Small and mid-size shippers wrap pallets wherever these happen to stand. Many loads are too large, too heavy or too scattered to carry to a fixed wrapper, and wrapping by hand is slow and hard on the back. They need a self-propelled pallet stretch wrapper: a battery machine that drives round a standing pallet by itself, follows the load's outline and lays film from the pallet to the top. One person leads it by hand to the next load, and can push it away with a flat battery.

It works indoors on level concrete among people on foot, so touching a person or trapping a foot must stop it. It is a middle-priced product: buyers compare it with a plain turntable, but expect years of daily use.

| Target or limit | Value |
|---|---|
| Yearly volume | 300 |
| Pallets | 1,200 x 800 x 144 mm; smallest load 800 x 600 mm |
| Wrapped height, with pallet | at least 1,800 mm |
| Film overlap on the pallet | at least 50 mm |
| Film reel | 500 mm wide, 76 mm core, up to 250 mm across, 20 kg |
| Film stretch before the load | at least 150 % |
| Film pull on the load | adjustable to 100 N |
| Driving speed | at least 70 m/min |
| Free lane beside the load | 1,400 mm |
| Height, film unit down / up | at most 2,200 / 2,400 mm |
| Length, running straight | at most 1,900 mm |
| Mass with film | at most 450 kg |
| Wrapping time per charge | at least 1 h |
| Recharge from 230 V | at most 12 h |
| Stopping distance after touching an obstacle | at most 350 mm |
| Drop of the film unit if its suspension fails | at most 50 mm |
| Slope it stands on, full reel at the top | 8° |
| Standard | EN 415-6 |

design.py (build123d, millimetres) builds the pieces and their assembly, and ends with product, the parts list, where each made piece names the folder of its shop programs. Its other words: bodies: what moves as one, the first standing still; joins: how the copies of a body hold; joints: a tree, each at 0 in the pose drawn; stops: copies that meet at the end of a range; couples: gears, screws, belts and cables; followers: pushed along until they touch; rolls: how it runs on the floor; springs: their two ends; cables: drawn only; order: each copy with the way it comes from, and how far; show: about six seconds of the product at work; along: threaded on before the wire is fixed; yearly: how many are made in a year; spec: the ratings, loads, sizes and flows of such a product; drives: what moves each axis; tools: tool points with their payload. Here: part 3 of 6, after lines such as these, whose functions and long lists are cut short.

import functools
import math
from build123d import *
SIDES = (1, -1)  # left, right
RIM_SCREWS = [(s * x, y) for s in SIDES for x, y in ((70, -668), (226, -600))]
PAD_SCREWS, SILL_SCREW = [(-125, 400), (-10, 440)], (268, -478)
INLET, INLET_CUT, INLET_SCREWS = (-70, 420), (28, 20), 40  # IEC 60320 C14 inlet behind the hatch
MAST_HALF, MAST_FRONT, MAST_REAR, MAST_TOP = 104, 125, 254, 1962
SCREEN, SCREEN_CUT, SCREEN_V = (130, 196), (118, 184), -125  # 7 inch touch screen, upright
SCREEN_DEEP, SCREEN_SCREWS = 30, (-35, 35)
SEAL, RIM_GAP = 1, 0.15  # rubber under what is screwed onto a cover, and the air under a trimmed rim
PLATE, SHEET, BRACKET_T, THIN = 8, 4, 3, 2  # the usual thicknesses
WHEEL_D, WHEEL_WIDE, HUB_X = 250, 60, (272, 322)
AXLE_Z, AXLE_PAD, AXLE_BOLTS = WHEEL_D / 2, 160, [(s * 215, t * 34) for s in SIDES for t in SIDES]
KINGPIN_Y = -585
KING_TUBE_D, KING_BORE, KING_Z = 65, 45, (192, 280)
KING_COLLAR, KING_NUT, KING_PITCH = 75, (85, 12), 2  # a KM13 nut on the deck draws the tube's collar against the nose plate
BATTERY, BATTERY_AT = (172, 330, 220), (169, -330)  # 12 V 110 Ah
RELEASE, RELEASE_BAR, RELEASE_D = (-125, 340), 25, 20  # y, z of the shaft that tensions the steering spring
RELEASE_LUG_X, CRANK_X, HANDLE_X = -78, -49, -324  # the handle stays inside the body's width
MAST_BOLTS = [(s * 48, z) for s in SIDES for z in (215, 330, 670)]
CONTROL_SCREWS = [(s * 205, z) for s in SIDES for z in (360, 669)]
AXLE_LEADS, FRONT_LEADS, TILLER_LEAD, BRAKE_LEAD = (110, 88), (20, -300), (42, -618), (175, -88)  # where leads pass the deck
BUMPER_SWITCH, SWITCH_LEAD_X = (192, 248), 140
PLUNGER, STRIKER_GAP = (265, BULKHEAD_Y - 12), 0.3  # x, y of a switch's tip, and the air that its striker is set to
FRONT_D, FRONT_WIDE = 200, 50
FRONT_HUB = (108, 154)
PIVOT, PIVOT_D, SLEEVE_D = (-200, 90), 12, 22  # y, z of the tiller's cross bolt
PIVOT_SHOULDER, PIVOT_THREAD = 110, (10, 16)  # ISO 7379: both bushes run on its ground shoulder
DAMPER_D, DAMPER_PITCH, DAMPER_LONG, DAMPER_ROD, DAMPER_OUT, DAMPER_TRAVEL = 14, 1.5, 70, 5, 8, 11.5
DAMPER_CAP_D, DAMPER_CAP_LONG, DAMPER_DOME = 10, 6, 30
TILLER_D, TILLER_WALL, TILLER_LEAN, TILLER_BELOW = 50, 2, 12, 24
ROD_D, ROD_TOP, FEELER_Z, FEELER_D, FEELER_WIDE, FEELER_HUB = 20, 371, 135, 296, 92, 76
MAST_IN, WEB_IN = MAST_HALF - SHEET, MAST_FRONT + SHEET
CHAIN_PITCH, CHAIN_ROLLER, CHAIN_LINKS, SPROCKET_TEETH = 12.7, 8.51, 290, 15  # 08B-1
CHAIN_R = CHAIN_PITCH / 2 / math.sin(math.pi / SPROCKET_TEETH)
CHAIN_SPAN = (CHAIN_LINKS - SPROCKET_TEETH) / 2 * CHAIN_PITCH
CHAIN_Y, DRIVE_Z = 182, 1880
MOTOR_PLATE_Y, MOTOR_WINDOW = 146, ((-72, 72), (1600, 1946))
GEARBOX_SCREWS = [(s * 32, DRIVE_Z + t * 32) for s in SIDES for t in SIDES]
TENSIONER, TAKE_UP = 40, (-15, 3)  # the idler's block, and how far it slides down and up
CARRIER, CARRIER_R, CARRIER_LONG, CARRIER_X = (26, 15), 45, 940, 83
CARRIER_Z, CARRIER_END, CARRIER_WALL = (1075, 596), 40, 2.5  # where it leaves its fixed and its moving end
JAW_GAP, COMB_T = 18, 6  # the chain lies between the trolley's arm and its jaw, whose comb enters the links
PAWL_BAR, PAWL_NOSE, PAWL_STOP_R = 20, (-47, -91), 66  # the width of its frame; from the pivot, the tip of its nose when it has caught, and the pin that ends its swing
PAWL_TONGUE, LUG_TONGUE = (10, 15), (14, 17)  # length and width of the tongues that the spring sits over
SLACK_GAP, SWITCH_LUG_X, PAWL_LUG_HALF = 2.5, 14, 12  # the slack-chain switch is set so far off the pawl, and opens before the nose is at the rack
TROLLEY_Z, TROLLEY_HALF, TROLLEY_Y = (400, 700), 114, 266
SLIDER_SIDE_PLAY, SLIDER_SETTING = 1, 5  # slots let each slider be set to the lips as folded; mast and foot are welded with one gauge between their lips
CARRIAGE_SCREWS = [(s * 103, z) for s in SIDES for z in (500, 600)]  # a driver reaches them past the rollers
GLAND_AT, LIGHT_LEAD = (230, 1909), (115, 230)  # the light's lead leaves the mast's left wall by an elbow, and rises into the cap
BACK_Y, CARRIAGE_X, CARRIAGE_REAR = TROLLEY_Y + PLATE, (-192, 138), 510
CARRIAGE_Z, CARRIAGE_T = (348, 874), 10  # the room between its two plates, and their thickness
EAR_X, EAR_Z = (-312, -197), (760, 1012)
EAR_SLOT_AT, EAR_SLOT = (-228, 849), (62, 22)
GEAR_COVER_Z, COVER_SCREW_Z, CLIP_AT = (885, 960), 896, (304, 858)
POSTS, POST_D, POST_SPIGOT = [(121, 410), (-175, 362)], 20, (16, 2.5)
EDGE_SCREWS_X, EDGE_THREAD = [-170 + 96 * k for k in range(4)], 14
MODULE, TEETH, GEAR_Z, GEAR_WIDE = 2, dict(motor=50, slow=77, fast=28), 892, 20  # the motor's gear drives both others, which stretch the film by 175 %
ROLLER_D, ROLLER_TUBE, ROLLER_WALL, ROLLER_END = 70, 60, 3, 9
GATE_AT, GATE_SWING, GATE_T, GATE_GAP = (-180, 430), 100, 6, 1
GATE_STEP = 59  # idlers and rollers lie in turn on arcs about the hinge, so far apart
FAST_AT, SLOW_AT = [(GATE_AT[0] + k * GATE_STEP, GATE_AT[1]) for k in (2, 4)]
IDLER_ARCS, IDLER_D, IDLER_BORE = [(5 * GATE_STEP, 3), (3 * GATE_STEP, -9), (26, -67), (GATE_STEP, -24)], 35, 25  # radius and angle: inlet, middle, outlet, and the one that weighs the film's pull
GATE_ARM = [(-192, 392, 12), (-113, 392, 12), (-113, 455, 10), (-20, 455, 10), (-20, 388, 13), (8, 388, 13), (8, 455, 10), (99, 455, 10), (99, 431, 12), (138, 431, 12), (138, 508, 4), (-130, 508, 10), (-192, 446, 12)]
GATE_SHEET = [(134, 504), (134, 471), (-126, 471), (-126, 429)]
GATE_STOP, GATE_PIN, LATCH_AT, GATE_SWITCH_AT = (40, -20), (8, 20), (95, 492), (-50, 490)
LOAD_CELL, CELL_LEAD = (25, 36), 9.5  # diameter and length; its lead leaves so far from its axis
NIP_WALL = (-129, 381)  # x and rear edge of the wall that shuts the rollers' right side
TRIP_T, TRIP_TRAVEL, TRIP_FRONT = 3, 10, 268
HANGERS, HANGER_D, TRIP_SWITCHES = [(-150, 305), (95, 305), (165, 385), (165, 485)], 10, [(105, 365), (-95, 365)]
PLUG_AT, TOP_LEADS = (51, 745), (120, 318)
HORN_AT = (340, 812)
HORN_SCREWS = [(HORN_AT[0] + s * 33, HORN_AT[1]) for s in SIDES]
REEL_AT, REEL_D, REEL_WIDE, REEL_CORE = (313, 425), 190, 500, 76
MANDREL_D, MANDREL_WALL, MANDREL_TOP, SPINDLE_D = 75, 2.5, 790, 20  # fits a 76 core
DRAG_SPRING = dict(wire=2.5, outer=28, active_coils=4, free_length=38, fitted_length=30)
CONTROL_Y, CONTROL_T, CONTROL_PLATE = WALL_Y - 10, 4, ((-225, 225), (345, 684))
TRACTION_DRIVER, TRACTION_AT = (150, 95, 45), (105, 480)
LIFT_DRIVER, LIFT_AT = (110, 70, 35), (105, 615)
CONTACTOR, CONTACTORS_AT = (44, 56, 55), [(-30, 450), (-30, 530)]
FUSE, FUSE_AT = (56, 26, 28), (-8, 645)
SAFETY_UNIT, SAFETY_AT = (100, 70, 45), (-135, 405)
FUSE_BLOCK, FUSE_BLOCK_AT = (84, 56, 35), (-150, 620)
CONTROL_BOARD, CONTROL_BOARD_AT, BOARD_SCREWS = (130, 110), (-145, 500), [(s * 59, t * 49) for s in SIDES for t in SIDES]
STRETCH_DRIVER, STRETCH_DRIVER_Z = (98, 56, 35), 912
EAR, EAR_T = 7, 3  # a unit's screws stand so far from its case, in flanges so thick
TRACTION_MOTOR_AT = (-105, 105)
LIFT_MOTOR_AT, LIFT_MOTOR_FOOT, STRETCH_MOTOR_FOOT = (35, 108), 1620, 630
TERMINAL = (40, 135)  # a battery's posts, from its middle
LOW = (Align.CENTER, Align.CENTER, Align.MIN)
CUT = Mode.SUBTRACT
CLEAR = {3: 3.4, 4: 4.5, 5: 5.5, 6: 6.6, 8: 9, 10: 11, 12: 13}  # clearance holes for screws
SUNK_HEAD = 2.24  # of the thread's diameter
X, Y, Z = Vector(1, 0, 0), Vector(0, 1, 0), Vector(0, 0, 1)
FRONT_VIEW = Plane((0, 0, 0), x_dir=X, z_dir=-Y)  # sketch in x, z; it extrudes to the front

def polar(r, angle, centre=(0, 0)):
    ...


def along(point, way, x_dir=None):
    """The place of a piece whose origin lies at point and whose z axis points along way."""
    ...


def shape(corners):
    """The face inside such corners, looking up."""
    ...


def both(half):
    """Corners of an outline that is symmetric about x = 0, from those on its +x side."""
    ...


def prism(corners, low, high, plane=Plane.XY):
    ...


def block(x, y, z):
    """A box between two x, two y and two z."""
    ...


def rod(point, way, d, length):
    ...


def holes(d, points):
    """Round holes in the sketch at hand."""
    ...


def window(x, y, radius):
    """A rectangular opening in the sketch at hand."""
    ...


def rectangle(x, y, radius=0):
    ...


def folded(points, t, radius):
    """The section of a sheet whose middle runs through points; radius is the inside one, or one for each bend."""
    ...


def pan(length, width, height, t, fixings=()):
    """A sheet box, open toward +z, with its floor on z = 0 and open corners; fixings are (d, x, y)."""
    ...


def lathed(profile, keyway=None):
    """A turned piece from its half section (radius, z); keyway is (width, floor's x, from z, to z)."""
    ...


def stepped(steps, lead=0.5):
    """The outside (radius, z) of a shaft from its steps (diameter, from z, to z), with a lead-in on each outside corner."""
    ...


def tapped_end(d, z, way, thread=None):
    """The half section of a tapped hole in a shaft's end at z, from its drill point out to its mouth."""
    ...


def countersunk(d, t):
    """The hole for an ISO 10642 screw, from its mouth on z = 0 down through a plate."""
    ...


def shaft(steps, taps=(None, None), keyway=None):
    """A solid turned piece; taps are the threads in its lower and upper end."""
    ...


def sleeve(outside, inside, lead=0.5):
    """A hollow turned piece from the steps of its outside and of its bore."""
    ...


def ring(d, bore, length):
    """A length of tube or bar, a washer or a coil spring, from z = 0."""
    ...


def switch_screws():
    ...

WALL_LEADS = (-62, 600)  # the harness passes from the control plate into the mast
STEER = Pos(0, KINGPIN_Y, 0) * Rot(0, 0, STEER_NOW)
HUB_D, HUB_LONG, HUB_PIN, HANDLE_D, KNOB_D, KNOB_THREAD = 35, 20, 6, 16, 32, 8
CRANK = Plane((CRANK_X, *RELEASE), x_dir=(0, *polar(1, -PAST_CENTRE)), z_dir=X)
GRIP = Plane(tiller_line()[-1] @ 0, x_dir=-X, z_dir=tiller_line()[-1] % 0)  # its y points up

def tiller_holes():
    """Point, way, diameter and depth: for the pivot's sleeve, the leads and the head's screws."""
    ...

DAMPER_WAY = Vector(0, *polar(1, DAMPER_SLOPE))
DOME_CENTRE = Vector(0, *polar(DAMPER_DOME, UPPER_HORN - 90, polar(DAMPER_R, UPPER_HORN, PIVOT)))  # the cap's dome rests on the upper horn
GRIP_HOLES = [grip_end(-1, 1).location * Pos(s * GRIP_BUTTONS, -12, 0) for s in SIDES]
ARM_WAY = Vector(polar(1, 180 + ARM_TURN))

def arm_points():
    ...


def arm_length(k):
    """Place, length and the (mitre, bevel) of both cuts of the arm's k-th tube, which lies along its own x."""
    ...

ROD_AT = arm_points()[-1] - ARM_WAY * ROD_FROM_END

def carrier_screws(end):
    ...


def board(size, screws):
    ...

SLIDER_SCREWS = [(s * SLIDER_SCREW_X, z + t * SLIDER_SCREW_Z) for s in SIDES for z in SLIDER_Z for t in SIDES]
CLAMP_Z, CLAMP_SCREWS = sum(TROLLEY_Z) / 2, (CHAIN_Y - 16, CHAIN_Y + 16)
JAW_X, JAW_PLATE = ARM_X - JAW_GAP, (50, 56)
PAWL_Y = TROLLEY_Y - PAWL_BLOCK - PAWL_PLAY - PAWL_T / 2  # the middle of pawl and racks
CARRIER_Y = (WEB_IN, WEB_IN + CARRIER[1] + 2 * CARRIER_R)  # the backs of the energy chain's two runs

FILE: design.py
def make_spring_lug():
    (long, wide), half, rear = LUG_TONGUE, PAWL_LUG_HALF, TROLLEY_Y - PAWL_Y
    with BuildPart() as lug:
        with BuildSketch():
            add(shape([(0, -half, 1), (half, -half, 6), (PAWL_BAR, rear), (0, rear), (0, wide / 2), (-long, wide / 2, 4), (-long, -wide / 2, 4), (0, -wide / 2)]))
        extrude(amount=PLATE / 2, both=True)
    return lug.part


def make_switch_lug():
    half, rear = PAWL_LUG_HALF, TROLLEY_Y - PAWL_Y
    with BuildPart() as lug:
        with BuildSketch():
            add(shape([(-half, -half, 6), (rear, -half), (rear, half), (-half, half, 6)]))
            holes(12, [(0, 0)])
        extrude(amount=PLATE)
    return lug.part


def make_carrier_arm():
    """It reaches through the mast's slot, and takes the energy chain's moving end."""
    y = CARRIER_Y[1] + BRACKET_T / 2
    with BuildPart() as arm:
        with BuildSketch(Plane.XY.offset(CARRIER_Z[1])):
            add(folded([(56, TROLLEY_Y), (56, y), (CARRIER_X + CARRIER[0] / 2, y)], BRACKET_T, BRACKET_T))
        extrude(amount=CARRIER_END, dir=Z)
        add([rod((x, CARRIER_Y[1], z), Y, 4, BRACKET_T) for x, z in carrier_screws(1)], mode=CUT)
    return arm.part


def make_chain_jaw():
    with BuildPart() as jaw:
        with BuildSketch():
            with Locations((CHAIN_Y, CLAMP_Z)):
                RectangleRounded(*JAW_PLATE, 4)
            holes(CLEAR[6], [(y, CLAMP_Z) for y in CLAMP_SCREWS])
        extrude(amount=PLATE)
    return jaw.part


def make_jaw_comb():
    """Its four teeth stand between the chain's rollers, and carry the trolley."""
    roller, half = DRIVE_Z - CHAIN_PITCH * round((DRIVE_Z - CLAMP_Z) / CHAIN_PITCH), 1.65 * CHAIN_PITCH
    with BuildPart() as comb:
        with BuildSketch():
            add(shape(rectangle((JAW_X, CHAIN_R + 4), (roller - half, roller + half))))
            with Locations((CHAIN_R + 5, roller)), GridLocations(0, CHAIN_PITCH, 1, 3):
                SlotCenterToCenter(10, CHAIN_ROLLER + 0.3, mode=CUT)
        extrude(amount=COMB_T)
    return comb.part


# ================================================================ film carriage
TO_FAST, TO_SLOW = (MODULE * (TEETH["motor"] + TEETH[name]) / 2 for name in ("fast", "slow"))
MOTOR_AT = polar(TO_FAST, -math.degrees(math.acos((TO_FAST ** 2 + (2 * GATE_STEP) ** 2 - TO_SLOW ** 2) / (4 * TO_FAST * GATE_STEP))), FAST_AT)
MOTOR_SCREWS = [polar(30, a, MOTOR_AT) for a in (45, 135, 225, 315)]
ROLLERS, IDLERS = [SLOW_AT, FAST_AT], [polar(*arc, GATE_AT) for arc in IDLER_ARCS]
BACK_REAR, FLOOR_Z, TOP_Z = BACK_Y + PLATE, CARRIAGE_Z[0] - CARRIAGE_T, CARRIAGE_Z[1] + CARRIAGE_T
EDGE_SCREWS = [(x, z + CARRIAGE_T / 2) for z in (FLOOR_Z, CARRIAGE_Z[1]) for x in EDGE_SCREWS_X]
BOX_WIDE, BOX_DEEP = 68, 47
BOX_MID = (EAR_X[0] + 1 + BOX_WIDE / 2, sum(EAR_Z) / 2)
BOX_PILLARS = [(BOX_MID[0], BOX_MID[1] + t * 100) for t in SIDES]
BOX_MOUTH = (BOX_WIDE / 2, -90, 24)
BOX_LEADS = (BACK_REAR + BOX_DEEP - BOX_MOUTH[2], BOX_MID[1] + BOX_MOUTH[1])  # y, z of the box's mouth, and of the hole in the nip wall
STRETCH_DRIVER_SCREWS = [(BOX_MID[0], STRETCH_DRIVER_Z + t * (STRETCH_DRIVER[0] / 2 + EAR)) for t in SIDES]
PHOTOCELL_SCREWS = [(EAR_X[0] + 12, 794 + t * 12) for t in SIDES]
PHOTOCELL_LEAD = (EAR_X[0] + 16, 836)
SEAT_D, SEAT_DEEP, SEAT_THROUGH = (29.98, 30.02), 7, 26  # for 6903 bearings: the lower is pressed in, the upper slides
FLOAT = 1  # the upper seats of all rollers are deeper by this
POST_SEAT = (POST_SPIGOT[0] + 0.03, 3)
GATE_Z = (CARRIAGE_Z[0] + GATE_GAP + GATE_T, CARRIAGE_Z[1] - GATE_GAP - GATE_T)  # the room between its arms
GATE_PIN_HOLE, LATCH_HOLE = GATE_PIN[0] - 0.02, 6.1
CELL_ARC = (IDLER_ARCS[3][0] - CELL_LEAD, IDLER_ARCS[3][1])


def make_carriage_back():
    x0, x1 = CARRIAGE_X
    with BuildPart() as back:
        with BuildSketch():
            add(shape([(x0, FLOOR_Z), (x1, FLOOR_Z), (x1, TOP_Z), (EAR_X[1], TOP_Z), (EAR_X[1], EAR_Z[1], 4), (EAR_X[0], EAR_Z[1], 4), (EAR_X[0], EAR_Z[0], 4), (x0, EAR_Z[0], 10)]))
            holes(CLEAR[8], CARRIAGE_SCREWS)
            holes(CLEAR[5], EDGE_SCREWS)
            holes(13 + SLIDER_SETTING, SLIDER_SCREWS)
            holes(20.3, [PLUG_AT])
            holes(4, BOX_PILLARS + STRETCH_DRIVER_SCREWS)
            holes(3, PHOTOCELL_SCREWS)
            holes(9, [PHOTOCELL_LEAD])
            with Locations(EAR_SLOT_AT):
                SlotOverall(*EAR_SLOT, rotation=90, mode=CUT)
        extrude(amount=PLATE)
    return back.part


def floor_outline(front):
    (x0, x1), (x, y) = CARRIAGE_X, REEL_AT
    return [(x0, front, 2), (x1, front, 2), (x1, y - 70, 30), (x + 50, y - 44, 16), (x + 50, y + 44, 16), (x1, CARRIAGE_REAR, 40), (x0, CARRIAGE_REAR, 12)]


def gate_slot(arc, wide, short=0.0):
    """A slot along the way of a point of the gate; short is taken off each end."""
    less = math.degrees(short / arc[0])
    with BuildSketch() as slot:
        SlotArc(CenterArc(GATE_AT, arc[0], arc[1] + less, GATE_SWING - 2 * less), wide)
    return slot.sketch


def edge_threads():
    return [along((x, BACK_REAR, CARRIAGE_T / 2), Y) * lathed([(0, 0), *tapped_end(5, 0, 1, EDGE_THREAD)]) for x in EDGE_SCREWS_X]


def make_carriage_floor():
    with BuildPart() as floor:
        with BuildSketch():
            add(shape(floor_outline(BACK_REAR)))
            holes(SEAT_THROUGH, ROLLERS)
            holes(HANGER_D + 1, HANGERS)
            holes(12, TRIP_SWITCHES)
            holes(GATE_PIN_HOLE, [GATE_AT])
            holes(LATCH_HOLE, [LATCH_AT])
            add(gate_slot(GATE_STOP, CAP_HEAD[6] + 1, 0.5), mode=CUT)  # its ends stop the gate
        extrude(amount=CARRIAGE_T)
        add([rod((*p, CARRIAGE_T), -Z, SEAT_D[0], SEAT_DEEP) for p in ROLLERS] + [rod((*p, CARRIAGE_T), -Z, *POST_SEAT) for p in POSTS], mode=CUT)
        add([Pos(*p) * FLIP * countersunk(d, CARRIAGE_T) for d, spots in ((6, POSTS), (10, [REEL_AT])) for p in spots], mode=CUT)
        add(edge_threads(), mode=CUT)
    return floor.part


def make_carriage_top():
    with BuildPart() as top:
        with BuildSketch():
            add(shape(rectangle(CARRIAGE_X, (BACK_REAR, CARRIAGE_REAR), 3)))
            holes(SEAT_THROUGH, ROLLERS)
            holes(CLEAR[6], POSTS)
            holes(40.3, [MOTOR_AT])
            holes(CLEAR[5], MOTOR_SCREWS)
            holes(GATE_PIN_HOLE, [GATE_AT])
            holes(LATCH_HOLE, [LATCH_AT])
            holes(12, [GATE_SWITCH_AT])
            holes(9, [TOP_LEADS])
            add(gate_slot(CELL_ARC, CARRIAGE_T), mode=CUT)  # for the load cell's lead
        extrude(amount=CARRIAGE_T)
        add([rod((*p, 0), Z, SEAT_D[1], SEAT_DEEP + FLOAT) for p in ROLLERS] + [rod((*p, 0), Z, *POST_SEAT) for p in POSTS], mode=CUT)
        add(edge_threads(), mode=CUT)
    return top.part

def make_carriage_side():
    y, z = HORN_AT
    with BuildPart() as side:
        with BuildSketch():
            add(shape(rectangle((BACK_REAR, 396), CARRIAGE_Z)))
            holes(7, [(y, z), *[polar(15, a, (y, z)) for a in range(30, 390, 60)]])  # the warning horn sounds through these
            holes(3, HORN_SCREWS)
            holes(CLEAR[5], [CLIP_AT])
            for a in (90, 270):
                with Locations((y, z)):
                    SlotArc(CenterArc((0, 0), 32, a - 35, 70), 5, mode=CUT)
        extrude(amount=SHEET)
    return side.part


def make_nip_wall():
    with BuildPart() as wall:
        with BuildSketch():
            add(shape(rectangle((BACK_REAR, NIP_WALL[1]), CARRIAGE_Z)))
            holes(22, [BOX_LEADS])
        extrude(amount=SHEET)
    return wall.part


def make_carriage_post():
    (d, long), high = POST_SPIGOT, CARRIAGE_Z[1] - CARRIAGE_Z[0]
    return shaft([(d, -long, 0), (POST_D, 0, high), (d, high, high + long)], (6, 6))


def make_trip_plate():
    with BuildPart() as plate:
        with BuildSketch():
            add(shape(floor_outline(TRIP_FRONT)))
            holes(CLEAR[5], HANGERS)
        extrude(amount=TRIP_T)
    return plate.part


def make_hanger_pin():
    long = TRIP_TRAVEL + CARRIAGE_T
    return shaft([(HANGER_D, 0, long), (16, long, long + 3)], (5, None))


GATE_BUSH, GATE_MAGNET = (10, 15, 5.5), (12, 6)  # outside, flange and length; diameter and length


def gate_arm(side):
    """The upper (side 1) or lower comb, whose fingers carry the idlers in between the rollers."""
    with BuildPart() as arm:
        with BuildSketch():
            add(shape(GATE_ARM))
            holes(GATE_BUSH[0], [GATE_AT])
            holes(12, [LATCH_AT])
            if side > 0:
                holes(GATE_MAGNET[0] + 0.1, [GATE_SWITCH_AT])
                holes(3.5, [polar(*CELL_ARC, GATE_AT)])
            else:
                holes(6, [polar(*GATE_STOP, GATE_AT)])
        extrude(amount=GATE_T)
        add([Pos(x, y, GATE_T * (side > 0)) * ON_SIDE[side] * countersunk(6, GATE_T) for x, y in IDLERS], mode=CUT)
    return arm.part


def make_upper_gate_arm():
    return gate_arm(1)


def make_lower_gate_arm():
    return gate_arm(-1)


def make_gate_sheet():
    with BuildPart() as sheet:
        with BuildSketch():
            add(folded(GATE_SHEET, THIN, THIN))
        extrude(amount=GATE_Z[1] - GATE_Z[0], dir=Z)
    return sheet.part


GEAR_COVER = (CARRIAGE_X[1] - CARRIAGE_X[0] + 6, CARRIAGE_REAR - BACK_Y + 6, GEAR_COVER_Z[1] - GEAR_COVER_Z[0])
GEAR_COVER_AT = (sum(CARRIAGE_X) / 2, (BACK_Y + CARRIAGE_REAR) / 2)


def make_gear_cover():
    with BuildPart() as cover:
        add(pan(*GEAR_COVER, THIN))
        add([rod((s * GEAR_COVER[0] / 2, GEAR_COVER_AT[1] - y, GEAR_COVER_Z[1] - COVER_SCREW_Z), X * -s, CLEAR[5], THIN) for s, (_, y) in zip(SIDES, POSTS)], mode=CUT)
    return cover.part


def make_cover_bracket():
    """It stands under a post's screw, and reaches the gear cover's side."""
    reach = CARRIAGE_X[1] + 1 - POSTS[0][0]
    with BuildPart() as bracket:
        with BuildSketch(FRONT_VIEW):
            add(folded([(-9, BRACKET_T / 2), (reach - BRACKET_T / 2, BRACKET_T / 2), (reach - BRACKET_T / 2, 20)], BRACKET_T, BRACKET_T))
        extrude(amount=9, both=True)
        add([rod((0, 0, 0), Z, CLEAR[6], BRACKET_T), rod((reach, 0, COVER_SCREW_Z - TOP_Z), -X, 5, BRACKET_T)], mode=CUT)
    return bracket.part


def make_driver_box():
    with BuildPart() as box:
        add(pan(BOX_WIDE, EAR_Z[1] - EAR_Z[0] - 2, BOX_DEEP, THIN, [(CLEAR[4], 0, z - BOX_MID[1]) for _, z in BOX_PILLARS]))
        add(rod(BOX_MOUTH, -X, 22, THIN + 1), mode=CUT)
    return box.part


# Nothing is welded: the stubs are pressed into seats that are bored true to the tube's outside, and by that the mould centres the rubber, which is vulcanised on
ROLLER_Z, STUB_SEAT = (CARRIAGE_Z[0] + ROLLER_END, CARRIAGE_Z[1] - ROLLER_END), (56, 18)
ROLLER_LONG, BARE_END = ROLLER_Z[1] - ROLLER_Z[0], 2  # the mould closes on so much of the tube
PLUG = [(STUB_SEAT[0] + 0.04, -STUB_SEAT[1], 0), (20, 0, ROLLER_END)]
LOWER_STUB = [*PLUG, (17.01, ROLLER_END, ROLLER_END + SEAT_DEEP)]
UPPER_STUB = [*PLUG, (17.01, ROLLER_END, GEAR_Z - ROLLER_Z[1]), (14, GEAR_Z - ROLLER_Z[1], GEAR_Z - ROLLER_Z[1] + GEAR_WIDE - 0.5)]
STUB_KEY = (5, 4, GEAR_Z - ROLLER_Z[1] + 2, GEAR_Z - ROLLER_Z[1] + 18)  # DIN 6885


def make_lower_stub():
    return shaft(LOWER_STUB)


def make_upper_stub():
    return shaft(UPPER_STUB, (None, 5), STUB_KEY)


def seated_tube(d, bore, long, seat, depths):
    """A tube with a seat in its lower and in its upper end."""
    mouth = lambda deep: [(bore / 2, deep), (seat / 2, deep), (seat / 2, 0.5), (seat / 2 + 0.5, 0), (d / 2, 0)]
    return lathed(mouth(depths[0]) + [(x, long - z) for x, z in reversed(mouth(depths[1]))])


def make_roller_tube():
    return seated_tube(ROLLER_TUBE, ROLLER_TUBE - 2 * ROLLER_WALL, ROLLER_LONG, STUB_SEAT[0], [STUB_SEAT[1]] * 2)


def make_roller_sleeve():
    return lathed(rectangle((ROLLER_TUBE / 2, ROLLER_D / 2), (BARE_END, ROLLER_LONG - BARE_END)))


GEAR_BORE, GEAR_KEYWAY, BACKLASH = 14.03, (5, 9.3), 0.25


def gear(teeth):
    """Involute teeth of 20 degrees; a tooth points along +x."""
    pitch = MODULE * teeth / 2
    base, tip, root = pitch * math.cos(math.radians(20)), pitch + MODULE, pitch - 1.25 * MODULE
    involute = lambda r: math.degrees(math.tan(a := math.acos(min(base / r, 1))) - a)
    half = lambda r: math.degrees((math.pi * MODULE - 2 * BACKLASH) / 4 / pitch) + involute(pitch) - involute(r)
    start = max(base, root)
    with BuildPart() as wheel:
        with BuildSketch():
            with BuildLine():
                for k in range(teeth):
                    at = 360 * k / teeth
                    for s in SIDES:
                        ThreePointArc(*[polar(r, at + s * half(r)) for r in (start, pitch, tip)])
                        if start > root:
                            Line(polar(root, at + s * half(start)), polar(start, at + s * half(start)))
                    Line(polar(tip, at - half(tip)), polar(tip, at + half(tip)))
                    Line(polar(root, at + half(start)), polar(root, at + 360 / teeth - half(start)))
            make_face()
            holes(GEAR_BORE, [(0, 0)])
            window((0, GEAR_KEYWAY[1]), (-GEAR_KEYWAY[0] / 2, GEAR_KEYWAY[0] / 2), 0)
        extrude(amount=GEAR_WIDE, dir=Z)
    return wheel.part


def make_motor_gear():
    return gear(TEETH["motor"])


def make_slow_gear():
    return gear(TEETH["slow"])


def make_fast_gear():
    return gear(TEETH["fast"])


def meshed(name, at):
    """How far a roller's gear is turned to mesh with the motor's, which has a tooth on +x."""
    toward = math.degrees(math.atan2(at[1] - MOTOR_AT[1], at[0] - MOTOR_AT[0]))
    return (toward + 180 + (180 + toward * TEETH["motor"]) / TEETH[name]) % (360 / TEETH[name])


GEAR_TURN = dict(slow=meshed("slow", SLOW_AT), fast=meshed("fast", FAST_AT), motor=0)
IDLER_GAP = 2
IDLER_LONG = GATE_Z[1] - GATE_Z[0] - 2 * IDLER_GAP


def idler_tube(room=0):
    """With seats for 6001 bearings; room is left above the upper one."""
    _, _, outside, wide = BEARINGS[6001]
    return seated_tube(IDLER_D, IDLER_BORE, IDLER_LONG, outside - 0.02, (wide, wide + FLOAT + room))


def make_idler_roller():
    return idler_tube()


def make_sensing_roller():
    return idler_tube(LOAD_CELL[1])


def make_idler_pin():
    return sleeve([(16, 0, IDLER_GAP), (12.01, IDLER_GAP, IDLER_GAP + 9)], [(6, 0, IDLER_GAP + 9)])


SEAT_Z = CARRIAGE_Z[0] + 3
REEL_Z = SEAT_Z + 8
SPINDLE_LONG = MANDREL_TOP + 4 + 3 + DRAG_SPRING["fitted_length"] - CARRIAGE_Z[0]
MANDREL_SEAT = MANDREL_D - 2 * MANDREL_WALL + 1
MANDREL_FIT = MANDREL_SEAT + 0.1


def make_reel_spindle():
    with BuildPart() as spindle:
        Cylinder(SPINDLE_D / 2, SPINDLE_LONG, align=LOW)
        add([lathed([(0, z), *tapped_end(10, z, way)]) for z, way in ((0, 1), (SPINDLE_LONG, -1))], mode=CUT)
    return spindle.part


def make_drag_washer():
    return ring(70, 20.5, SEAT_Z - CARRIAGE_Z[0])


def make_reel_seat():
    return sleeve([(100, 0, REEL_Z - SEAT_Z), (MANDREL_FIT, REEL_Z - SEAT_Z, 33)], [(SPINDLE_D + 0.3, 0, 33)])


def make_mandrel_bush():
    return sleeve([(MANDREL_D, 0, 4), (MANDREL_FIT, 4, 26)], [(SPINDLE_D + 0.3, 0, 26)])


def make_mandrel_tube():
    return seated_tube(MANDREL_D, MANDREL_D - 2 * MANDREL_WALL, MANDREL_TOP - REEL_Z, MANDREL_SEAT, (27, 27))


def make_drag_spring():
    return ring(DRAG_SPRING["outer"], DRAG_SPRING["outer"] - 2 * DRAG_SPRING["wire"], DRAG_SPRING["fitted_length"])


# ================================================================ control plate
def unit_screws(size, at):
    return [(at[0] + s * (size[0] / 2 + EAR), at[1]) for s in SIDES]


UNITS = [(TRACTION_DRIVER, TRACTION_AT), (LIFT_DRIVER, LIFT_AT), *[(CONTACTOR, at) for at in CONTACTORS_AT], (FUSE, FUSE_AT), (FUSE_BLOCK, FUSE_BLOCK_AT), (SAFETY_UNIT, SAFETY_AT)]
UNIT_SCREWS = [p for unit in UNITS for p in unit_screws(*unit)]
BOARD_PILLARS = [(CONTROL_BOARD_AT[0] + x, CONTROL_BOARD_AT[1] + z) for x, z in BOARD_SCREWS]


def make_control_plate():
    with BuildPart() as plate:
        with BuildSketch():
            add(shape(rectangle(*CONTROL_PLATE, 6)))
            holes(CLEAR[6], CONTROL_SCREWS)
            holes(4, UNIT_SCREWS)
            holes(3, BOARD_PILLARS)
            holes(14, [(x, z) for x, z in MAST_BOLTS if z > CONTROL_PLATE[1][0]])
            holes(40, [WALL_LEADS])
            window((RELEASE_LUG_X - 6, CRANK_X + 13), (RELEASE[1], RELEASE[1] + 40), 4)  # it passes over the release's lug on its way in
        extrude(amount=CONTROL_T)
    return plate.part


def make_control_board():
    return board(CONTROL_BOARD, BOARD_SCREWS)


# ================================================================ standard parts
KEY_SIZE = {3: 2.5, 4: 3, 5: 4, 6: 5, 8: 6, 10: 8, 12: 10}  # ISO 4762
CAP_HEAD = {3: 5.5, 4: 7, 5: 8.5, 6: 10, 8: 13, 10: 16, 12: 18}
BUTTON_HEAD = {3: (5.7, 2), 4: (7.6, 2.5), 5: (9.5, 3), 6: (10.5, 4), 8: (14, 5)}  # ISO 7380: diameter, key
FLATS = {3: 5.5, 4: 7, 5: 8, 6: 10, 8: 13, 10: 16, 12: 18, 14: 21}
HEX_HEAD = {5: 3.5, 8: 5.3, 12: 7.5}  # ISO 4017
BEARINGS = {6205: (25, 33.6, 52, 15), 6004: (20, 27, 42, 12), 6903: (17, 21.2, 30, 7), 6001: (12, 17.1, 28, 8)}


def hexagon(flats, low, high):
    return prism([polar(flats / math.sqrt(3), 60 * k) for k in range(6)], low, high)


def shank(d, length):
    tip = min(0.12 * d, 0.6)
    return [(0, -length), (d / 2 - tip, -length), (d / 2, tip - length), (d / 2, 0)]


def socket_screw(profile, key, depth):
    with BuildPart() as screw:
        add(lathed(profile))
        add(hexagon(key, profile[-1][1] - depth, profile[-1][1]), mode=CUT)
    return screw.part


def make_cap_screw(d, length):
    r = CAP_HEAD[d] / 2
    return socket_screw([*shank(d, length), (r, 0), (r, 0.9 * d), (0.9 * r, d), (0, d)], KEY_SIZE[d], 0.55 * d)


def make_button_screw(d, length):
    head, key = BUTTON_HEAD[d]
    return socket_screw([*shank(d, length), (head / 2, 0), (head / 2, 0.08 * d), (0.36 * head, 0.38 * d, d / 2), (0.62 * key, 0.55 * d), (0, 0.55 * d)], key, 0.35 * d)


def make_sunk_screw(d, length):
    r = SUNK_HEAD * d / 2
    return socket_screw([*shank(d, length)[:-1], (d / 2, d / 2 - r), (r, 0), (0, 0)], {6: 4, 10: 6}[d], 0.4 * d)


def make_pivot_bolt():
    d, long = PIVOT_THREAD
    thread = [(r, z - PIVOT_SHOULDER - 3) for r, z in shank(d, long - 3)]
    return socket_screw([*thread, (4, -PIVOT_SHOULDER - 3), (4, -PIVOT_SHOULDER), (PIVOT_D / 2, -PIVOT_SHOULDER), (PIVOT_D / 2, 0), (9, 0), (9, 7.3), (8.3, 8), (0, 8)], 6, 5)


def make_dowel(d, length):
    return lathed([(0, 0), *stepped([(d, 0, length)], d / 10), (0, length)])


def make_kingpin_nut():
    d, high = KING_NUT
    with BuildPart() as nut:
        add(ring(d, KING_TUBE_D, high))
        with PolarLocations(d / 2, 4):
            Box(6, 7, high, align=LOW, mode=CUT)
    return nut.part


def make_set_screw(d, length):
    return socket_screw([*shank(d, length), (0, 0)], d / 2, 0.5 * d)


def make_hex_bolt(d, length):
    with BuildPart() as bolt:
        add(hexagon(FLATS[d], 0, HEX_HEAD[d]))
        add(lathed([*shank(d, length), (0, 0)]))
    return bolt.part


def make_nut(d, collar=0, high=None):
    high = high or {5: 4.7, 6: 5.2, 8: 6.8, 10: 8.4, 12: 10.8}[d]
    with BuildPart() as nut:
        add(hexagon(FLATS[d], 0, high))
        if collar:
            Cylinder(0.47 * FLATS[d], high + collar, align=LOW)
        Cylinder(d / 2, high + collar, align=LOW, mode=CUT)
    return nut.part


def make_lock_nut(d):
    return make_nut(d, 0.3 * d)


def make_thin_nut(d):
    return make_nut(d, high=d / 2)


def make_washer(d, bore, t):
    return ring(d, bore, t)


def make_stud(d, length):
    return lathed([*shank(d, length), (0, 0)])


def make_insert(d, length):
    return lathed(rectangle((d / 2, (d + 1) / 2), (-length, 0)))


def make_standoff(d, length, stud):
    with BuildPart() as standoff:
        add(hexagon(FLATS[d], 0, length))
        add(rod((0, 0, 0), -Z, d, stud))
        add(rod((0, 0, length), -Z, d, 2 * d), mode=CUT)
    return standoff.part


def make_key(wide, high, length):
    """It lies along z, with its underside on x = 0."""
    with BuildPart() as key:
        with BuildSketch(Plane.YZ):
            SlotOverall(length, wide, rotation=90)
        extrude(amount=high)
    return key.part


def make_inner_ring(number):
    bore, split, _, wide = BEARINGS[number]
    return sleeve([(split, 0, wide)], [(bore, 0, wide)], 0.3)


def make_outer_ring(number):
    _, split, outside, wide = BEARINGS[number]
    return sleeve([(outside, 0, wide)], [(split + 0.6, 0, wide)], 0.3)


def make_pivot_bush():
    return sleeve([(14.04, -11, 0), (20, 0, 1)], [(12.06, -11, 1)], 0.2)


def make_gate_bush():
    d, flange, long = GATE_BUSH
    return sleeve([(d + 0.04, GATE_GAP - long, 0), (flange, 0, GATE_GAP)], [(GATE_PIN[0] + 0.06, GATE_GAP - long, GATE_GAP)], 0.2)


def make_ball_knob():
    with BuildPart() as knob:
        Sphere(KNOB_D / 2)
        split(bisect_by=Plane.XY.offset(-13))
        add(rod((0, 0, 2), -Z, KNOB_THREAD, 15), mode=CUT)
    return knob.part


LATCH_THREAD, LATCH_PIN, LATCH_TRAVEL = 20, 6, 6  # an index plunger M12 x 1.5


def make_latch_body():
    with BuildPart() as body:
        add(make_stud(12, LATCH_THREAD))
        add(hexagon(14, 0, 7))
        add(rod((0, 0, 7), -Z, LATCH_PIN + 0.06, 7 + LATCH_THREAD), mode=CUT)
    return body.part


def make_latch_pin():
    r, tip = LATCH_PIN / 2, -LATCH_THREAD - LATCH_TRAVEL
    return lathed([(0, tip), (r - 0.5, tip), (r, tip + 0.5), (r, 7.3), (7.5, 7.3), (7.5, 16, 6), (12.5, 21, 2), (12.5, 27, 4), (6, 31.3, 12), (0, 31.3)])


def make_cable_clip():
    """Its screw lies along z, and its loop along y."""
    with BuildPart() as clip:
        add([block((-5, 14), (-5, 5), (0, 2.4)), rod((14, -5, 4.2), Y, 8.4, 10)])
        add([rod((0, 0, 0), Z, 5.3, 2.4), rod((14, -5, 4.2), Y, 6, 10)], mode=CUT)
    return clip.part


# ================================================================ bought wheels and drives
def keyway(part, wide, top):
    return part - block((0, top), (-wide / 2, wide / 2), (-500, 500))


def disc_wheel(d, wide, hub, bore):
    """A dished wheel centre about z = 0; bore is the half section of its hole, from the upper end of the hub to the lower."""
    r, half, end = d / 2, wide / 2, bore[0][1]
    face = [(hub / 2, end, 2), (hub / 2 + 3, 9, 6), (0.6 * r, 9, 8), (0.66 * r, 5, 8), (r - 10, 5, 6), (r - 7, half, 2), (r, half)]
    return lathed([(x, -z, *c) for x, z, *c in face] + face[::-1] + bore)


def solid_tyre(d, inside, wide):
    half = wide / 2
    return lathed([(inside / 2, -half), (d / 2, -half, 7), (d / 2, half, 7), (inside / 2, half)])


def bearing_bore(long):
    _, _, outside, wide = BEARINGS[6004]
    seat = (outside - 0.02) / 2
    upper = [(seat, long / 2), (seat, long / 2 - wide), (18, long / 2 - wide)]
    return upper + [(x, -z) for x, z in reversed(upper)]


REAR_RIM, FRONT_RIM, FEELER_RIM = 204, 172, 140


def make_rear_rim():
    half = (HUB_X[1] - HUB_X[0]) / 2
    return keyway(disc_wheel(REAR_RIM, WHEEL_WIDE, 52, [(12.51, half), (12.51, -half)]), 8, 15.8)


def make_rear_tyre():
    return solid_tyre(WHEEL_D, REAR_RIM, WHEEL_WIDE)


def make_front_rim():
    return disc_wheel(FRONT_RIM, FRONT_WIDE, 56, bearing_bore(FRONT_HUB[1] - FRONT_HUB[0]))


def make_front_tyre():
    return solid_tyre(FRONT_D, FRONT_RIM, FRONT_WIDE)


def make_feeler_rim():
    face = [(26, FEELER_HUB / 2, 1), (27, 22, 5), (FEELER_RIM / 2 - 12, 22, 5), (FEELER_RIM / 2 - 4, 37, 2), (FEELER_RIM / 2, 37)]
    return lathed([(x, -z, *c) for x, z, *c in face] + face[::-1] + bearing_bore(FEELER_HUB))


def make_feeler_tyre():
    blocks, tread, shoulder = 30, 4, 34
    r, half = FEELER_D / 2 - tread, FEELER_WIDE / 2 - 2
    rows = [(r, 0, 0), *[(*polar(shoulder, s * a, (r - shoulder, s * (half - shoulder))), s * a) for s in SIDES for a in (7, 32, 58)]]
    with BuildPart() as tyre:
        add(lathed([(FEELER_RIM / 2, -36), (FEELER_RIM / 2 + 18, -half, 20), (r, -half, shoulder), (r, half, shoulder), (FEELER_RIM / 2 + 18, half, 20), (FEELER_RIM / 2, 36)]))
        diamonds = []
        for k, (x, z, lean) in enumerate(sorted(rows, key=lambda row: row[1])):
            out = polar(1, lean)
            seat = Plane((x, 0, z), x_dir=Y, z_dir=(out[0], 0, out[1]))
            diamond = prism([(0.083 * x, 0), (0, 11.5), (-0.083 * x, 0), (0, -11.5)], -4, tread - 0.5, seat)
            diamonds += [diamond.rotate(Axis.Z, 360 * (n + k % 2 / 2) / blocks) for n in range(blocks)]
        add(diamonds)
    return tyre.part


AXLE_END, AXLE_BORE = 262, 200
BRAKE_LEVER = ((244, 248), (BRAKE_LEAD[1] - 8, BRAKE_LEAD[1] + 8), (130, 192))  # lifts the brake by hand


def make_transaxle():
    y, z = TRACTION_MOTOR_AT
    with BuildPart() as axle:
        with BuildSketch(Plane.YZ):  # the gear case
            with Locations((0, AXLE_Z)):
                Circle(68)
            with Locations((y, z)):
                Circle(54)
            make_hull()
        extrude(amount=40, both=True)
        add(rod((-AXLE_END, 0, AXLE_Z), X, 44, 2 * AXLE_END))
        add([rod((40, y, z), X, 100, 170), rod((210, y, z), X, 84, 40)])  # motor and brake
        add(block(*BRAKE_LEVER))
        for x, _ in AXLE_BOLTS[::2]:
            add([block((x - 24, x + 24), (-48, 48), (AXLE_PAD - 12, AXLE_PAD)), block((x - 24, x + 24), (-20, 20), (AXLE_Z, AXLE_PAD))])
        add([rod((x, y, AXLE_PAD), -Z, CLEAR[10], 12) for x, y in AXLE_BOLTS], mode=CUT)
        add([rod((s * AXLE_BORE, 0, AXLE_Z), X * s, 30.1, 100) for s in SIDES], mode=CUT)
    return axle.part


WHEEL_KEY = (8, 8.5, HUB_X[0] + 5, HUB_X[0] + 45)


def make_half_shaft():
    with BuildPart() as part:
        add(shaft([(30, AXLE_BORE, HUB_X[0]), (25, HUB_X[0], HUB_X[1] - 0.5)], keyway=WHEEL_KEY))
        add(rod((0, 0, HUB_X[1]), -Z, 12, 28), mode=CUT)
    return part.part


SPROCKET_T, SPROCKET_HUB = 7.2, 24.4  # the hub ends so far from the middle of the teeth
SPROCKET_KEY = (6, 6.5, -21, -1)
GEARBOX_Y = (70, MOTOR_PLATE_Y)


def make_lift_gearmotor():
    with BuildPart() as motor:
        add(prism(rectangle((-50, 68), (DRIVE_Z - 55, DRIVE_Z + 55), 14), -GEARBOX_Y[1], -GEARBOX_Y[0], FRONT_VIEW))
        add([rod((*LIFT_MOTOR_AT, DRIVE_Z - 55), -Z, 72, DRIVE_Z - 85 - LIFT_MOTOR_FOOT), rod((*LIFT_MOTOR_AT, LIFT_MOTOR_FOOT), Z, 52, 30)])
        add(rod((0, GEARBOX_Y[1], DRIVE_Z), -Y, 25.1, 50), mode=CUT)
        add([rod((x, GEARBOX_Y[1], z), -Y, 6, 14) for x, z in GEARBOX_SCREWS], mode=CUT)
    return motor.part


def make_lift_shaft():
    """Along z from the middle of the chain."""
    with BuildPart() as part:
        add(shaft([(25, GEARBOX_Y[1] - 50 - CHAIN_Y, -SPROCKET_HUB), (20, -SPROCKET_HUB, SPROCKET_T / 2 - 0.5)], keyway=SPROCKET_KEY))
        add(rod((0, 0, SPROCKET_T / 2), -Z, 8, 20), mode=CUT)
    return part.part


def sprocket_teeth():
    """A gap lies on +x."""
    with BuildPart() as teeth:
        with BuildSketch():
            Circle(33.1)
            with PolarLocations(CHAIN_R, SPROCKET_TEETH):
                Circle(0.505 * CHAIN_ROLLER, mode=CUT)
                Polygon((-1.8, -3.9), (4, -6.4), (4, 6.4), (-1.8, 3.9), align=None, mode=CUT)
        extrude(amount=SPROCKET_T / 2, both=True)
    return teeth.part


def make_drive_sprocket():
    with BuildPart() as sprocket:
        add(sprocket_teeth())
        add(rod((0, 0, 0), -Z, 45, SPROCKET_HUB))
        Cylinder(10.01, 60, mode=CUT)
    return keyway(sprocket.part, 6, 12.8)


IDLER_FACE = WEB_IN + TENSIONER - CHAIN_Y


def make_idler_sprocket():
    with BuildPart() as sprocket:
        add(sprocket_teeth())
        Cylinder(20, 12)
        Cylinder(12.1, 12, mode=CUT)
    return sprocket.part


def make_idler_race():
    return sleeve([(24, IDLER_FACE, 9)], [(12.2, IDLER_FACE, 9)])


def make_chain():
    """About the drive sprocket at the origin; the idler lies along -y."""
    step, span = 360 / SPROCKET_TEETH, CHAIN_SPAN
    half = [polar(CHAIN_R, step * k) for k in range(8)] + [(-CHAIN_R, -CHAIN_PITCH * (k + 0.5)) for k in range(CHAIN_LINKS // 2 - 8)]
    with BuildPart() as chain:
        with BuildSketch(Plane.XY.offset(3.9), Plane.XY.offset(-8.5)):  # the link plates
            with Locations((0, -span / 2)):
                SlotCenterToCenter(span, 2 * CHAIN_R + 11.9, rotation=90)
                SlotCenterToCenter(span, 2 * CHAIN_R - 11.9, rotation=90, mode=CUT)
        extrude(amount=4.6)
        add([rod((*p, -4), Z, CHAIN_ROLLER, 8) for x, y in half for p in ((x, y), (-x, -span - y))])
    return chain.part


MOTOR_KEY = (5, 4, GEAR_Z + 2, GEAR_Z + 18)


def make_stretch_gearmotor():
    top = CARRIAGE_Z[1]
    with BuildPart() as motor:
        add(lathed([(0, STRETCH_MOTOR_FOOT), *stepped([(60, STRETCH_MOTOR_FOOT, STRETCH_MOTOR_FOOT + 14), (76, STRETCH_MOTOR_FOOT + 14, top - 74), (72, top - 74, top), (40, top, top + 3)], 1), (0, top + 3)]))
        add(rod((0, 0, top + 3), -Z, 17.1, 33), mode=CUT)
        add([rod((x - MOTOR_AT[0], y - MOTOR_AT[1], top), -Z, 5, 12) for x, y in MOTOR_SCREWS], mode=CUT)
    return motor.part


def make_stretch_shaft():
    with BuildPart() as part:
        add(shaft([(17, CARRIAGE_Z[1] - 30, GEAR_Z), (14, GEAR_Z, GEAR_Z + GEAR_WIDE - 0.5)], keyway=MOTOR_KEY))
        add(rod((0, 0, GEAR_Z + GEAR_WIDE), -Z, 5, 14), mode=CUT)
    return part.part


def make_film_reel():
    core = REEL_CORE / 2
    return lathed([(core, 0), (REEL_D / 2, 0, 4), (REEL_D / 2, REEL_WIDE, 4), (core, REEL_WIDE)])


# ================================================================ bought electrics
def make_unit(size, screw, fins=0):
    """A cased unit with a flange at each end, standing on z = 0."""
    wide, high, deep = size
    with BuildPart() as unit:
        add(prism(rectangle((-wide / 2, wide / 2), (-high / 2, high / 2), 3), 0, deep))
        add(prism(rectangle((-wide / 2 - 2 * EAR, wide / 2 + 2 * EAR), (-high / 3, high / 3), 3), 0, EAR_T))
        add([rod((x, 0, 0), Z, CLEAR[screw], EAR_T) for x, _ in unit_screws(size, (0, 0))], mode=CUT)
        if fins:
            with Locations((0, 0, deep)), GridLocations(wide / (fins + 1), 0, fins, 1):
                Box(wide / (fins + 1) - 3, high, 16, mode=CUT)
    return unit.part


def make_battery():
    wide, long, high = BATTERY
    with BuildPart() as battery:
        add(prism(rectangle((-wide / 2, wide / 2), (-long / 2, long / 2), 6), 0, high))
        add([rod((TERMINAL[0], s * TERMINAL[1], high), Z, 18, 12) for s in SIDES])
    return battery.part


def make_mains_inlet():
    with BuildPart() as inlet:
        add(prism(rectangle((-25, 25), (-12, 12), 6), 0, 3))
        add(prism(rectangle((-13.5, 13.5), (-9.8, 9.8), 3), -16, 0))
        add(prism(both([(12.2, -8, 1), (12.2, 4, 1), (8, 8, 1)]), -13, 3), mode=CUT)
        add([block((x - 1, x + 1), (y - 2, y + 2), (-24, -1)) for x, y in ((-7, -2), (7, -2), (0, 2))])
        add([rod((s * INLET_SCREWS / 2, 0, 0), Z, CLEAR[3], 3) for s in SIDES], mode=CUT)
    return inlet.part


def make_inlet_boot():
    """It is pushed over the inlet's back, on the inlet's own axes."""
    with BuildPart() as boot:
        add(prism(rectangle((-15, 15), (-11.3, 11.3), 4.5), -38, -PLATE - 0.5))
        add(prism(rectangle((-12.8, 12.8), (-9.3, 9.3), 3), -36.5, 0), mode=CUT)
        add(rod((0, 0, -38), Z, 16, 2), mode=CUT)
    return boot.part


TRIP_SWITCH_LONG, GATE_SWITCH_LONG, PLUNGER_D = 50, 40, 6


def make_trip_switch():
    """Its barrel stands on z = 0."""
    return lathed([(PLUNGER_D / 2 + 0.05, 0), *stepped([(12, 0, TRIP_SWITCH_LONG)]), (0, TRIP_SWITCH_LONG), (0, 24), (PLUNGER_D / 2 + 0.05, 24)])


def make_trip_plunger():
    return lathed([(0, -TRIP_TRAVEL), *stepped([(PLUNGER_D, -TRIP_TRAVEL, 12)], 1), (0, 12)])


def make_damper():
    """Its barrel stands on z = 0."""
    bore = DAMPER_ROD / 2 + 0.05
    return lathed([(bore, 0), *stepped([(DAMPER_D, 0, DAMPER_LONG)]), (0, DAMPER_LONG), (0, 24), (bore, 24)])


def make_damper_rod():
    return shaft([(DAMPER_ROD, DAMPER_CAP_LONG / 2 - DAMPER_OUT, 22)])


def make_damper_cap():
    """Its dome's tip lies on z = 0."""
    with BuildPart() as cap:
        Cylinder(DAMPER_CAP_D / 2, DAMPER_CAP_LONG, align=LOW)
        with Locations((0, 0, DAMPER_DOME)):
            Sphere(DAMPER_DOME, mode=Mode.INTERSECT)
        add(rod((0, 0, DAMPER_CAP_LONG / 2), Z, DAMPER_ROD, DAMPER_CAP_LONG), mode=CUT)
    return cap.part


def make_load_cell():
    """It stands in place of an idler's pin, on the same axes."""
    d, long = LOAD_CELL
    end = long + IDLER_GAP + 9
    with BuildPart() as cell:
        add(lathed([(0, 0), *stepped([(d, 0, long), (16, long, long + IDLER_GAP), (12.01, long + IDLER_GAP, end)]), (0, end)]))
        add(rod((0, 0, 0), Z, 6, 14), mode=CUT)
    return cell.part


def make_carrier_end():
    """Its back lies on y = 0."""
    half, high = CARRIER[0] / 2, CARRIER[1]
    with BuildPart() as end:
        add(block((-half, half), (0, high), (0, CARRIER_END)))
        add(block((CARRIER_WALL - half, half - CARRIER_WALL), (CARRIER_WALL, high), (0, CARRIER_END)), mode=CUT)
        add([rod((0, 0, z - CARRIER_Z[0]), Y, CLEAR[4], CARRIER_WALL) for _, z in carrier_screws(0)], mode=CUT)
    return end.part


def make_elbow_gland():
    """It stands on z = 0, and its lead leaves along x."""
    with BuildPart() as gland:
        add(lathed([*shank(12, 8), (11, 0), (11, 19, 7), (0, 19)]))
        add(rod((0, 0, LIGHT_LEAD[0] - MAST_HALF), X, 9, 15))
        add([rod((0, 0, -8), Z, 6, 22), rod((0, 0, LIGHT_LEAD[0] - MAST_HALF), X, 4, 15)], mode=CUT)
    return gland.part


def make_terminal_boot():
    return sleeve([(24, 0, 22)], [(17.7, 0, 13), (9, 13, 22)], 1)


ISOLATOR_DEEP = 44


def make_isolator():
    """The plate's outside lies on z = 0."""
    with BuildPart() as switch:
        add(lathed([(0, -ISOLATOR_DEEP), *stepped([(44, -ISOLATOR_DEEP, -PLATE), (22, -PLATE, 9)]), (0, 9)]))
        add(prism(rectangle((-10, 10), (-3, 3), 2), 9, 24))
    return switch.part


SWITCH_DEEP = 20


def make_bumper_switch():
    x0, x1 = BUMPER_SWITCH
    with BuildPart() as switch:
        add(prism(rectangle((x0, x1), (-15, 15), 3), 0, SWITCH_DEEP))
        add([rod((x1, 0, 12), X, 14, 9), rod((x1, 0, 12), X, 7, PLUNGER[0] - x1), rod((x0, 0, 12), -X, 14, 12)])
        add([rod((x, 0, 0), Z, CLEAR[4], SWITCH_DEEP) for x, _ in switch_screws()[:2]], mode=CUT)
    return switch.part


SENSOR_LONG = 60


def make_sensor():
    """Its face lies on z = 0."""
    return make_stud(8, SENSOR_LONG)


def make_photocell():
    with BuildPart() as cell:
        add(prism(rectangle((-14, 10), (-20, 20), 2), 0, 14))
        add(rod((-14, 0, 7), -X, 9, 1.5))
        add([rod((0, z - sum(p[1] for p in PHOTOCELL_SCREWS) / 2, 0), Z, CLEAR[3], 14) for _, z in PHOTOCELL_SCREWS], mode=CUT)
    return cell.part

def make_horn():
    with BuildPart() as horn:
        with BuildSketch():
            SlotOverall(HORN_SCREWS[0][0] - HORN_SCREWS[1][0] + 12, 12)
        extrude(amount=2)
        Cylinder(25, 14, align=LOW)
        Cylinder(20, 2, align=LOW, mode=CUT)
        add([rod((y - HORN_AT[0], 0, 0), Z, CLEAR[3], 2) for y, _ in HORN_SCREWS], mode=CUT)
    return horn.part


def make_screen():
    with BuildPart() as screen:
        add(prism(rectangle(*[(-s / 2, s / 2) for s in SCREEN], 5), 0, 5))
        add(prism(rectangle(*[(0.5 - s / 2, s / 2 - 0.5) for s in SCREEN_CUT], 6), -SCREEN_DEEP, 0))
        add(block((-44, 44), (-77, 77), (4, 5)), mode=CUT)
        add([rod((x, 0, -SCREEN_DEEP), Z, 4, 9) for x in SCREEN_SCREWS], mode=CUT)
    return screen.part


def make_screen_gasket():
    with BuildPart() as gasket:
        with BuildSketch():
            RectangleRounded(*SCREEN, 5)
            RectangleRounded(*SCREEN_CUT, 6, mode=CUT)
        extrude(amount=-SEAL)
    return gasket.part


def make_seal(d, bore):
    """It lies under z = 0, as squeezed."""
    return lathed(rectangle((bore / 2, d / 2), (-SEAL, 0)))


def make_grommet(d, wall):
    """Its flange lies on z = 0; it is a little larger than its hole."""
    return sleeve([(d + 0.3, -wall - 2, 0), (d + 5, 0, 2)], [(d - 3, -wall - 2, 2)], 0.3)


def make_tube_plug():
    return sleeve([(TILLER_D, -2, 0), (TILLER_D - 2 * TILLER_WALL + 0.04, 0, 10)], [(3, -2, 0.5), (38, 0.5, 10)], 0.4)


def make_screen_glass():
    return block((-44, 44), (-77, 77), (4, 4.8))


def make_panel_device(d, behind, front):
    """A button, switch or socket for one round hole; front is the steps (diameter, to z) of what stands on the panel."""
    tops = [0, *(z for _, z in front)]
    return lathed([(0, -behind), *stepped([(d, -behind, 0), *[(dia, z0, z1) for (dia, z1), z0 in zip(front, tops)]], 0.6), (0, tops[-1])])


def make_stop_head():
    return lathed([(0, 11), (11, 11), (11, 17), (20, 19, 1), (20, 30, 4), (10, 33, 20), (0, 33)])


def make_panel_nut(d):
    return ring(1.3 * d, d, 0.25 * d)


def make_carriage_plug():
    return shaft([(21, 8, 22), (18, 22, 40), (14, 40, 48)])


# ================================================================ places
FLIP = Rot(0, 180, 0)
ON_SIDE = {1: Location(), -1: FLIP}  # turns a piece of the left side over to the right


def at_x(x):
    """The place of a plate that is drawn in y and z, and reaches from x to the left."""
    return Plane.YZ.offset(x).location


def at_y(y):
    """The place of a plate that is drawn in x and z, and reaches from y to the front."""
    return FRONT_VIEW.offset(-y).location


def opposite(plane):
    """The place, on the right, of the mirrored twin of a piece that lies on plane."""
    over = lambda v: Vector(-v.X, v.Y, v.Z)
    return Plane(over(plane.origin), x_dir=-over(plane.x_dir), z_dir=over(plane.z_dir)).location


def upright(points, z, way=1):
    return [along((x, y, z), Z * way, X) for x, y in points]


def lengthwise(points, y, way):
    return [along((x, y, z), Y * way, X) for x, z in points]


def crosswise(points, x, way):
    return [along((x, y, z), X * way, Y) for y, z in points]


COVER_POSTS = RIM_SCREWS + [(s * SILL_SCREW[0], SILL_SCREW[1]) for s in SIDES]
REAR_AXLE = [along((0, 0, AXLE_Z), X * s, Z) for s in SIDES]
FRONT_HUBS = [STEER * along((s * sum(FRONT_HUB) / 2, 0, FRONT_D / 2), X * s, Z) for s in SIDES]
FEELER = STEER * Pos(ROD_AT.X, ROD_AT.Y, 0)
FEELER_CENTRE = FEELER * Pos(0, 0, FEELER_Z) * FLIP
IDLE_HUBS = [*[(hub, FRONT_HUB[1] - FRONT_HUB[0]) for hub in FRONT_HUBS], (FEELER_CENTRE, FEELER_HUB)]
WHEEL_BEARINGS = [hub * Pos(0, 0, z) for hub, long in IDLE_HUBS for z in (-long / 2, long / 2 - BEARINGS[6004][3])]
KING_BEARINGS = [Pos(0, KINGPIN_Y, z) for z in (KING_Z[0], KING_Z[1] - BEARINGS[6205][3])]
ROLLER_BEARINGS = [Pos(x, y, z) for z in (CARRIAGE_Z[0] - SEAT_DEEP, CARRIAGE_Z[1]) for x, y in ROLLERS]
IDLER_ENDS = upright(IDLERS, GATE_Z[0]) + upright(IDLERS, GATE_Z[1], -1)
IDLER_BEARINGS = [place * Pos(0, 0, IDLER_GAP) for place in (*IDLER_ENDS[:-1], IDLER_ENDS[-1] * Pos(0, 0, LOAD_CELL[1]))]
LATCHES = upright([LATCH_AT], GATE_Z[0] - GATE_T + LATCH_THREAD) + upright([LATCH_AT], GATE_Z[1] + GATE_T - LATCH_THREAD, -1)
TRIP_Z = FLOOR_Z - TRIP_TRAVEL
ARM_TUBES = [STEER * arm_length(k)[0].location for k in range(5)]
ARM_TIP = STEER * along(arm_points()[-1], ARM_WAY, Z)
DAMPER_AT = STEER * along(DOME_CENTRE + DAMPER_WAY * (DAMPER_OUT - DAMPER_DOME), DAMPER_WAY, X)
TILLER_MOUTH = STEER * along(tiller_holes()[1][0], -tiller_holes()[1][1])
BOX_AT = along((BOX_MID[0], BACK_REAR + BOX_DEEP, BOX_MID[1]), -Y, X)
GRIP_AT = STEER * GRIP.location
GRIP_FACE = [GRIP_AT * place for place in GRIP_HOLES]
RELEASE_AXIS = Pos(-CRANK_X, 0, 0) * CRANK.location
SPROCKET_AT = along((0, CHAIN_Y, DRIVE_Z), Y, X)
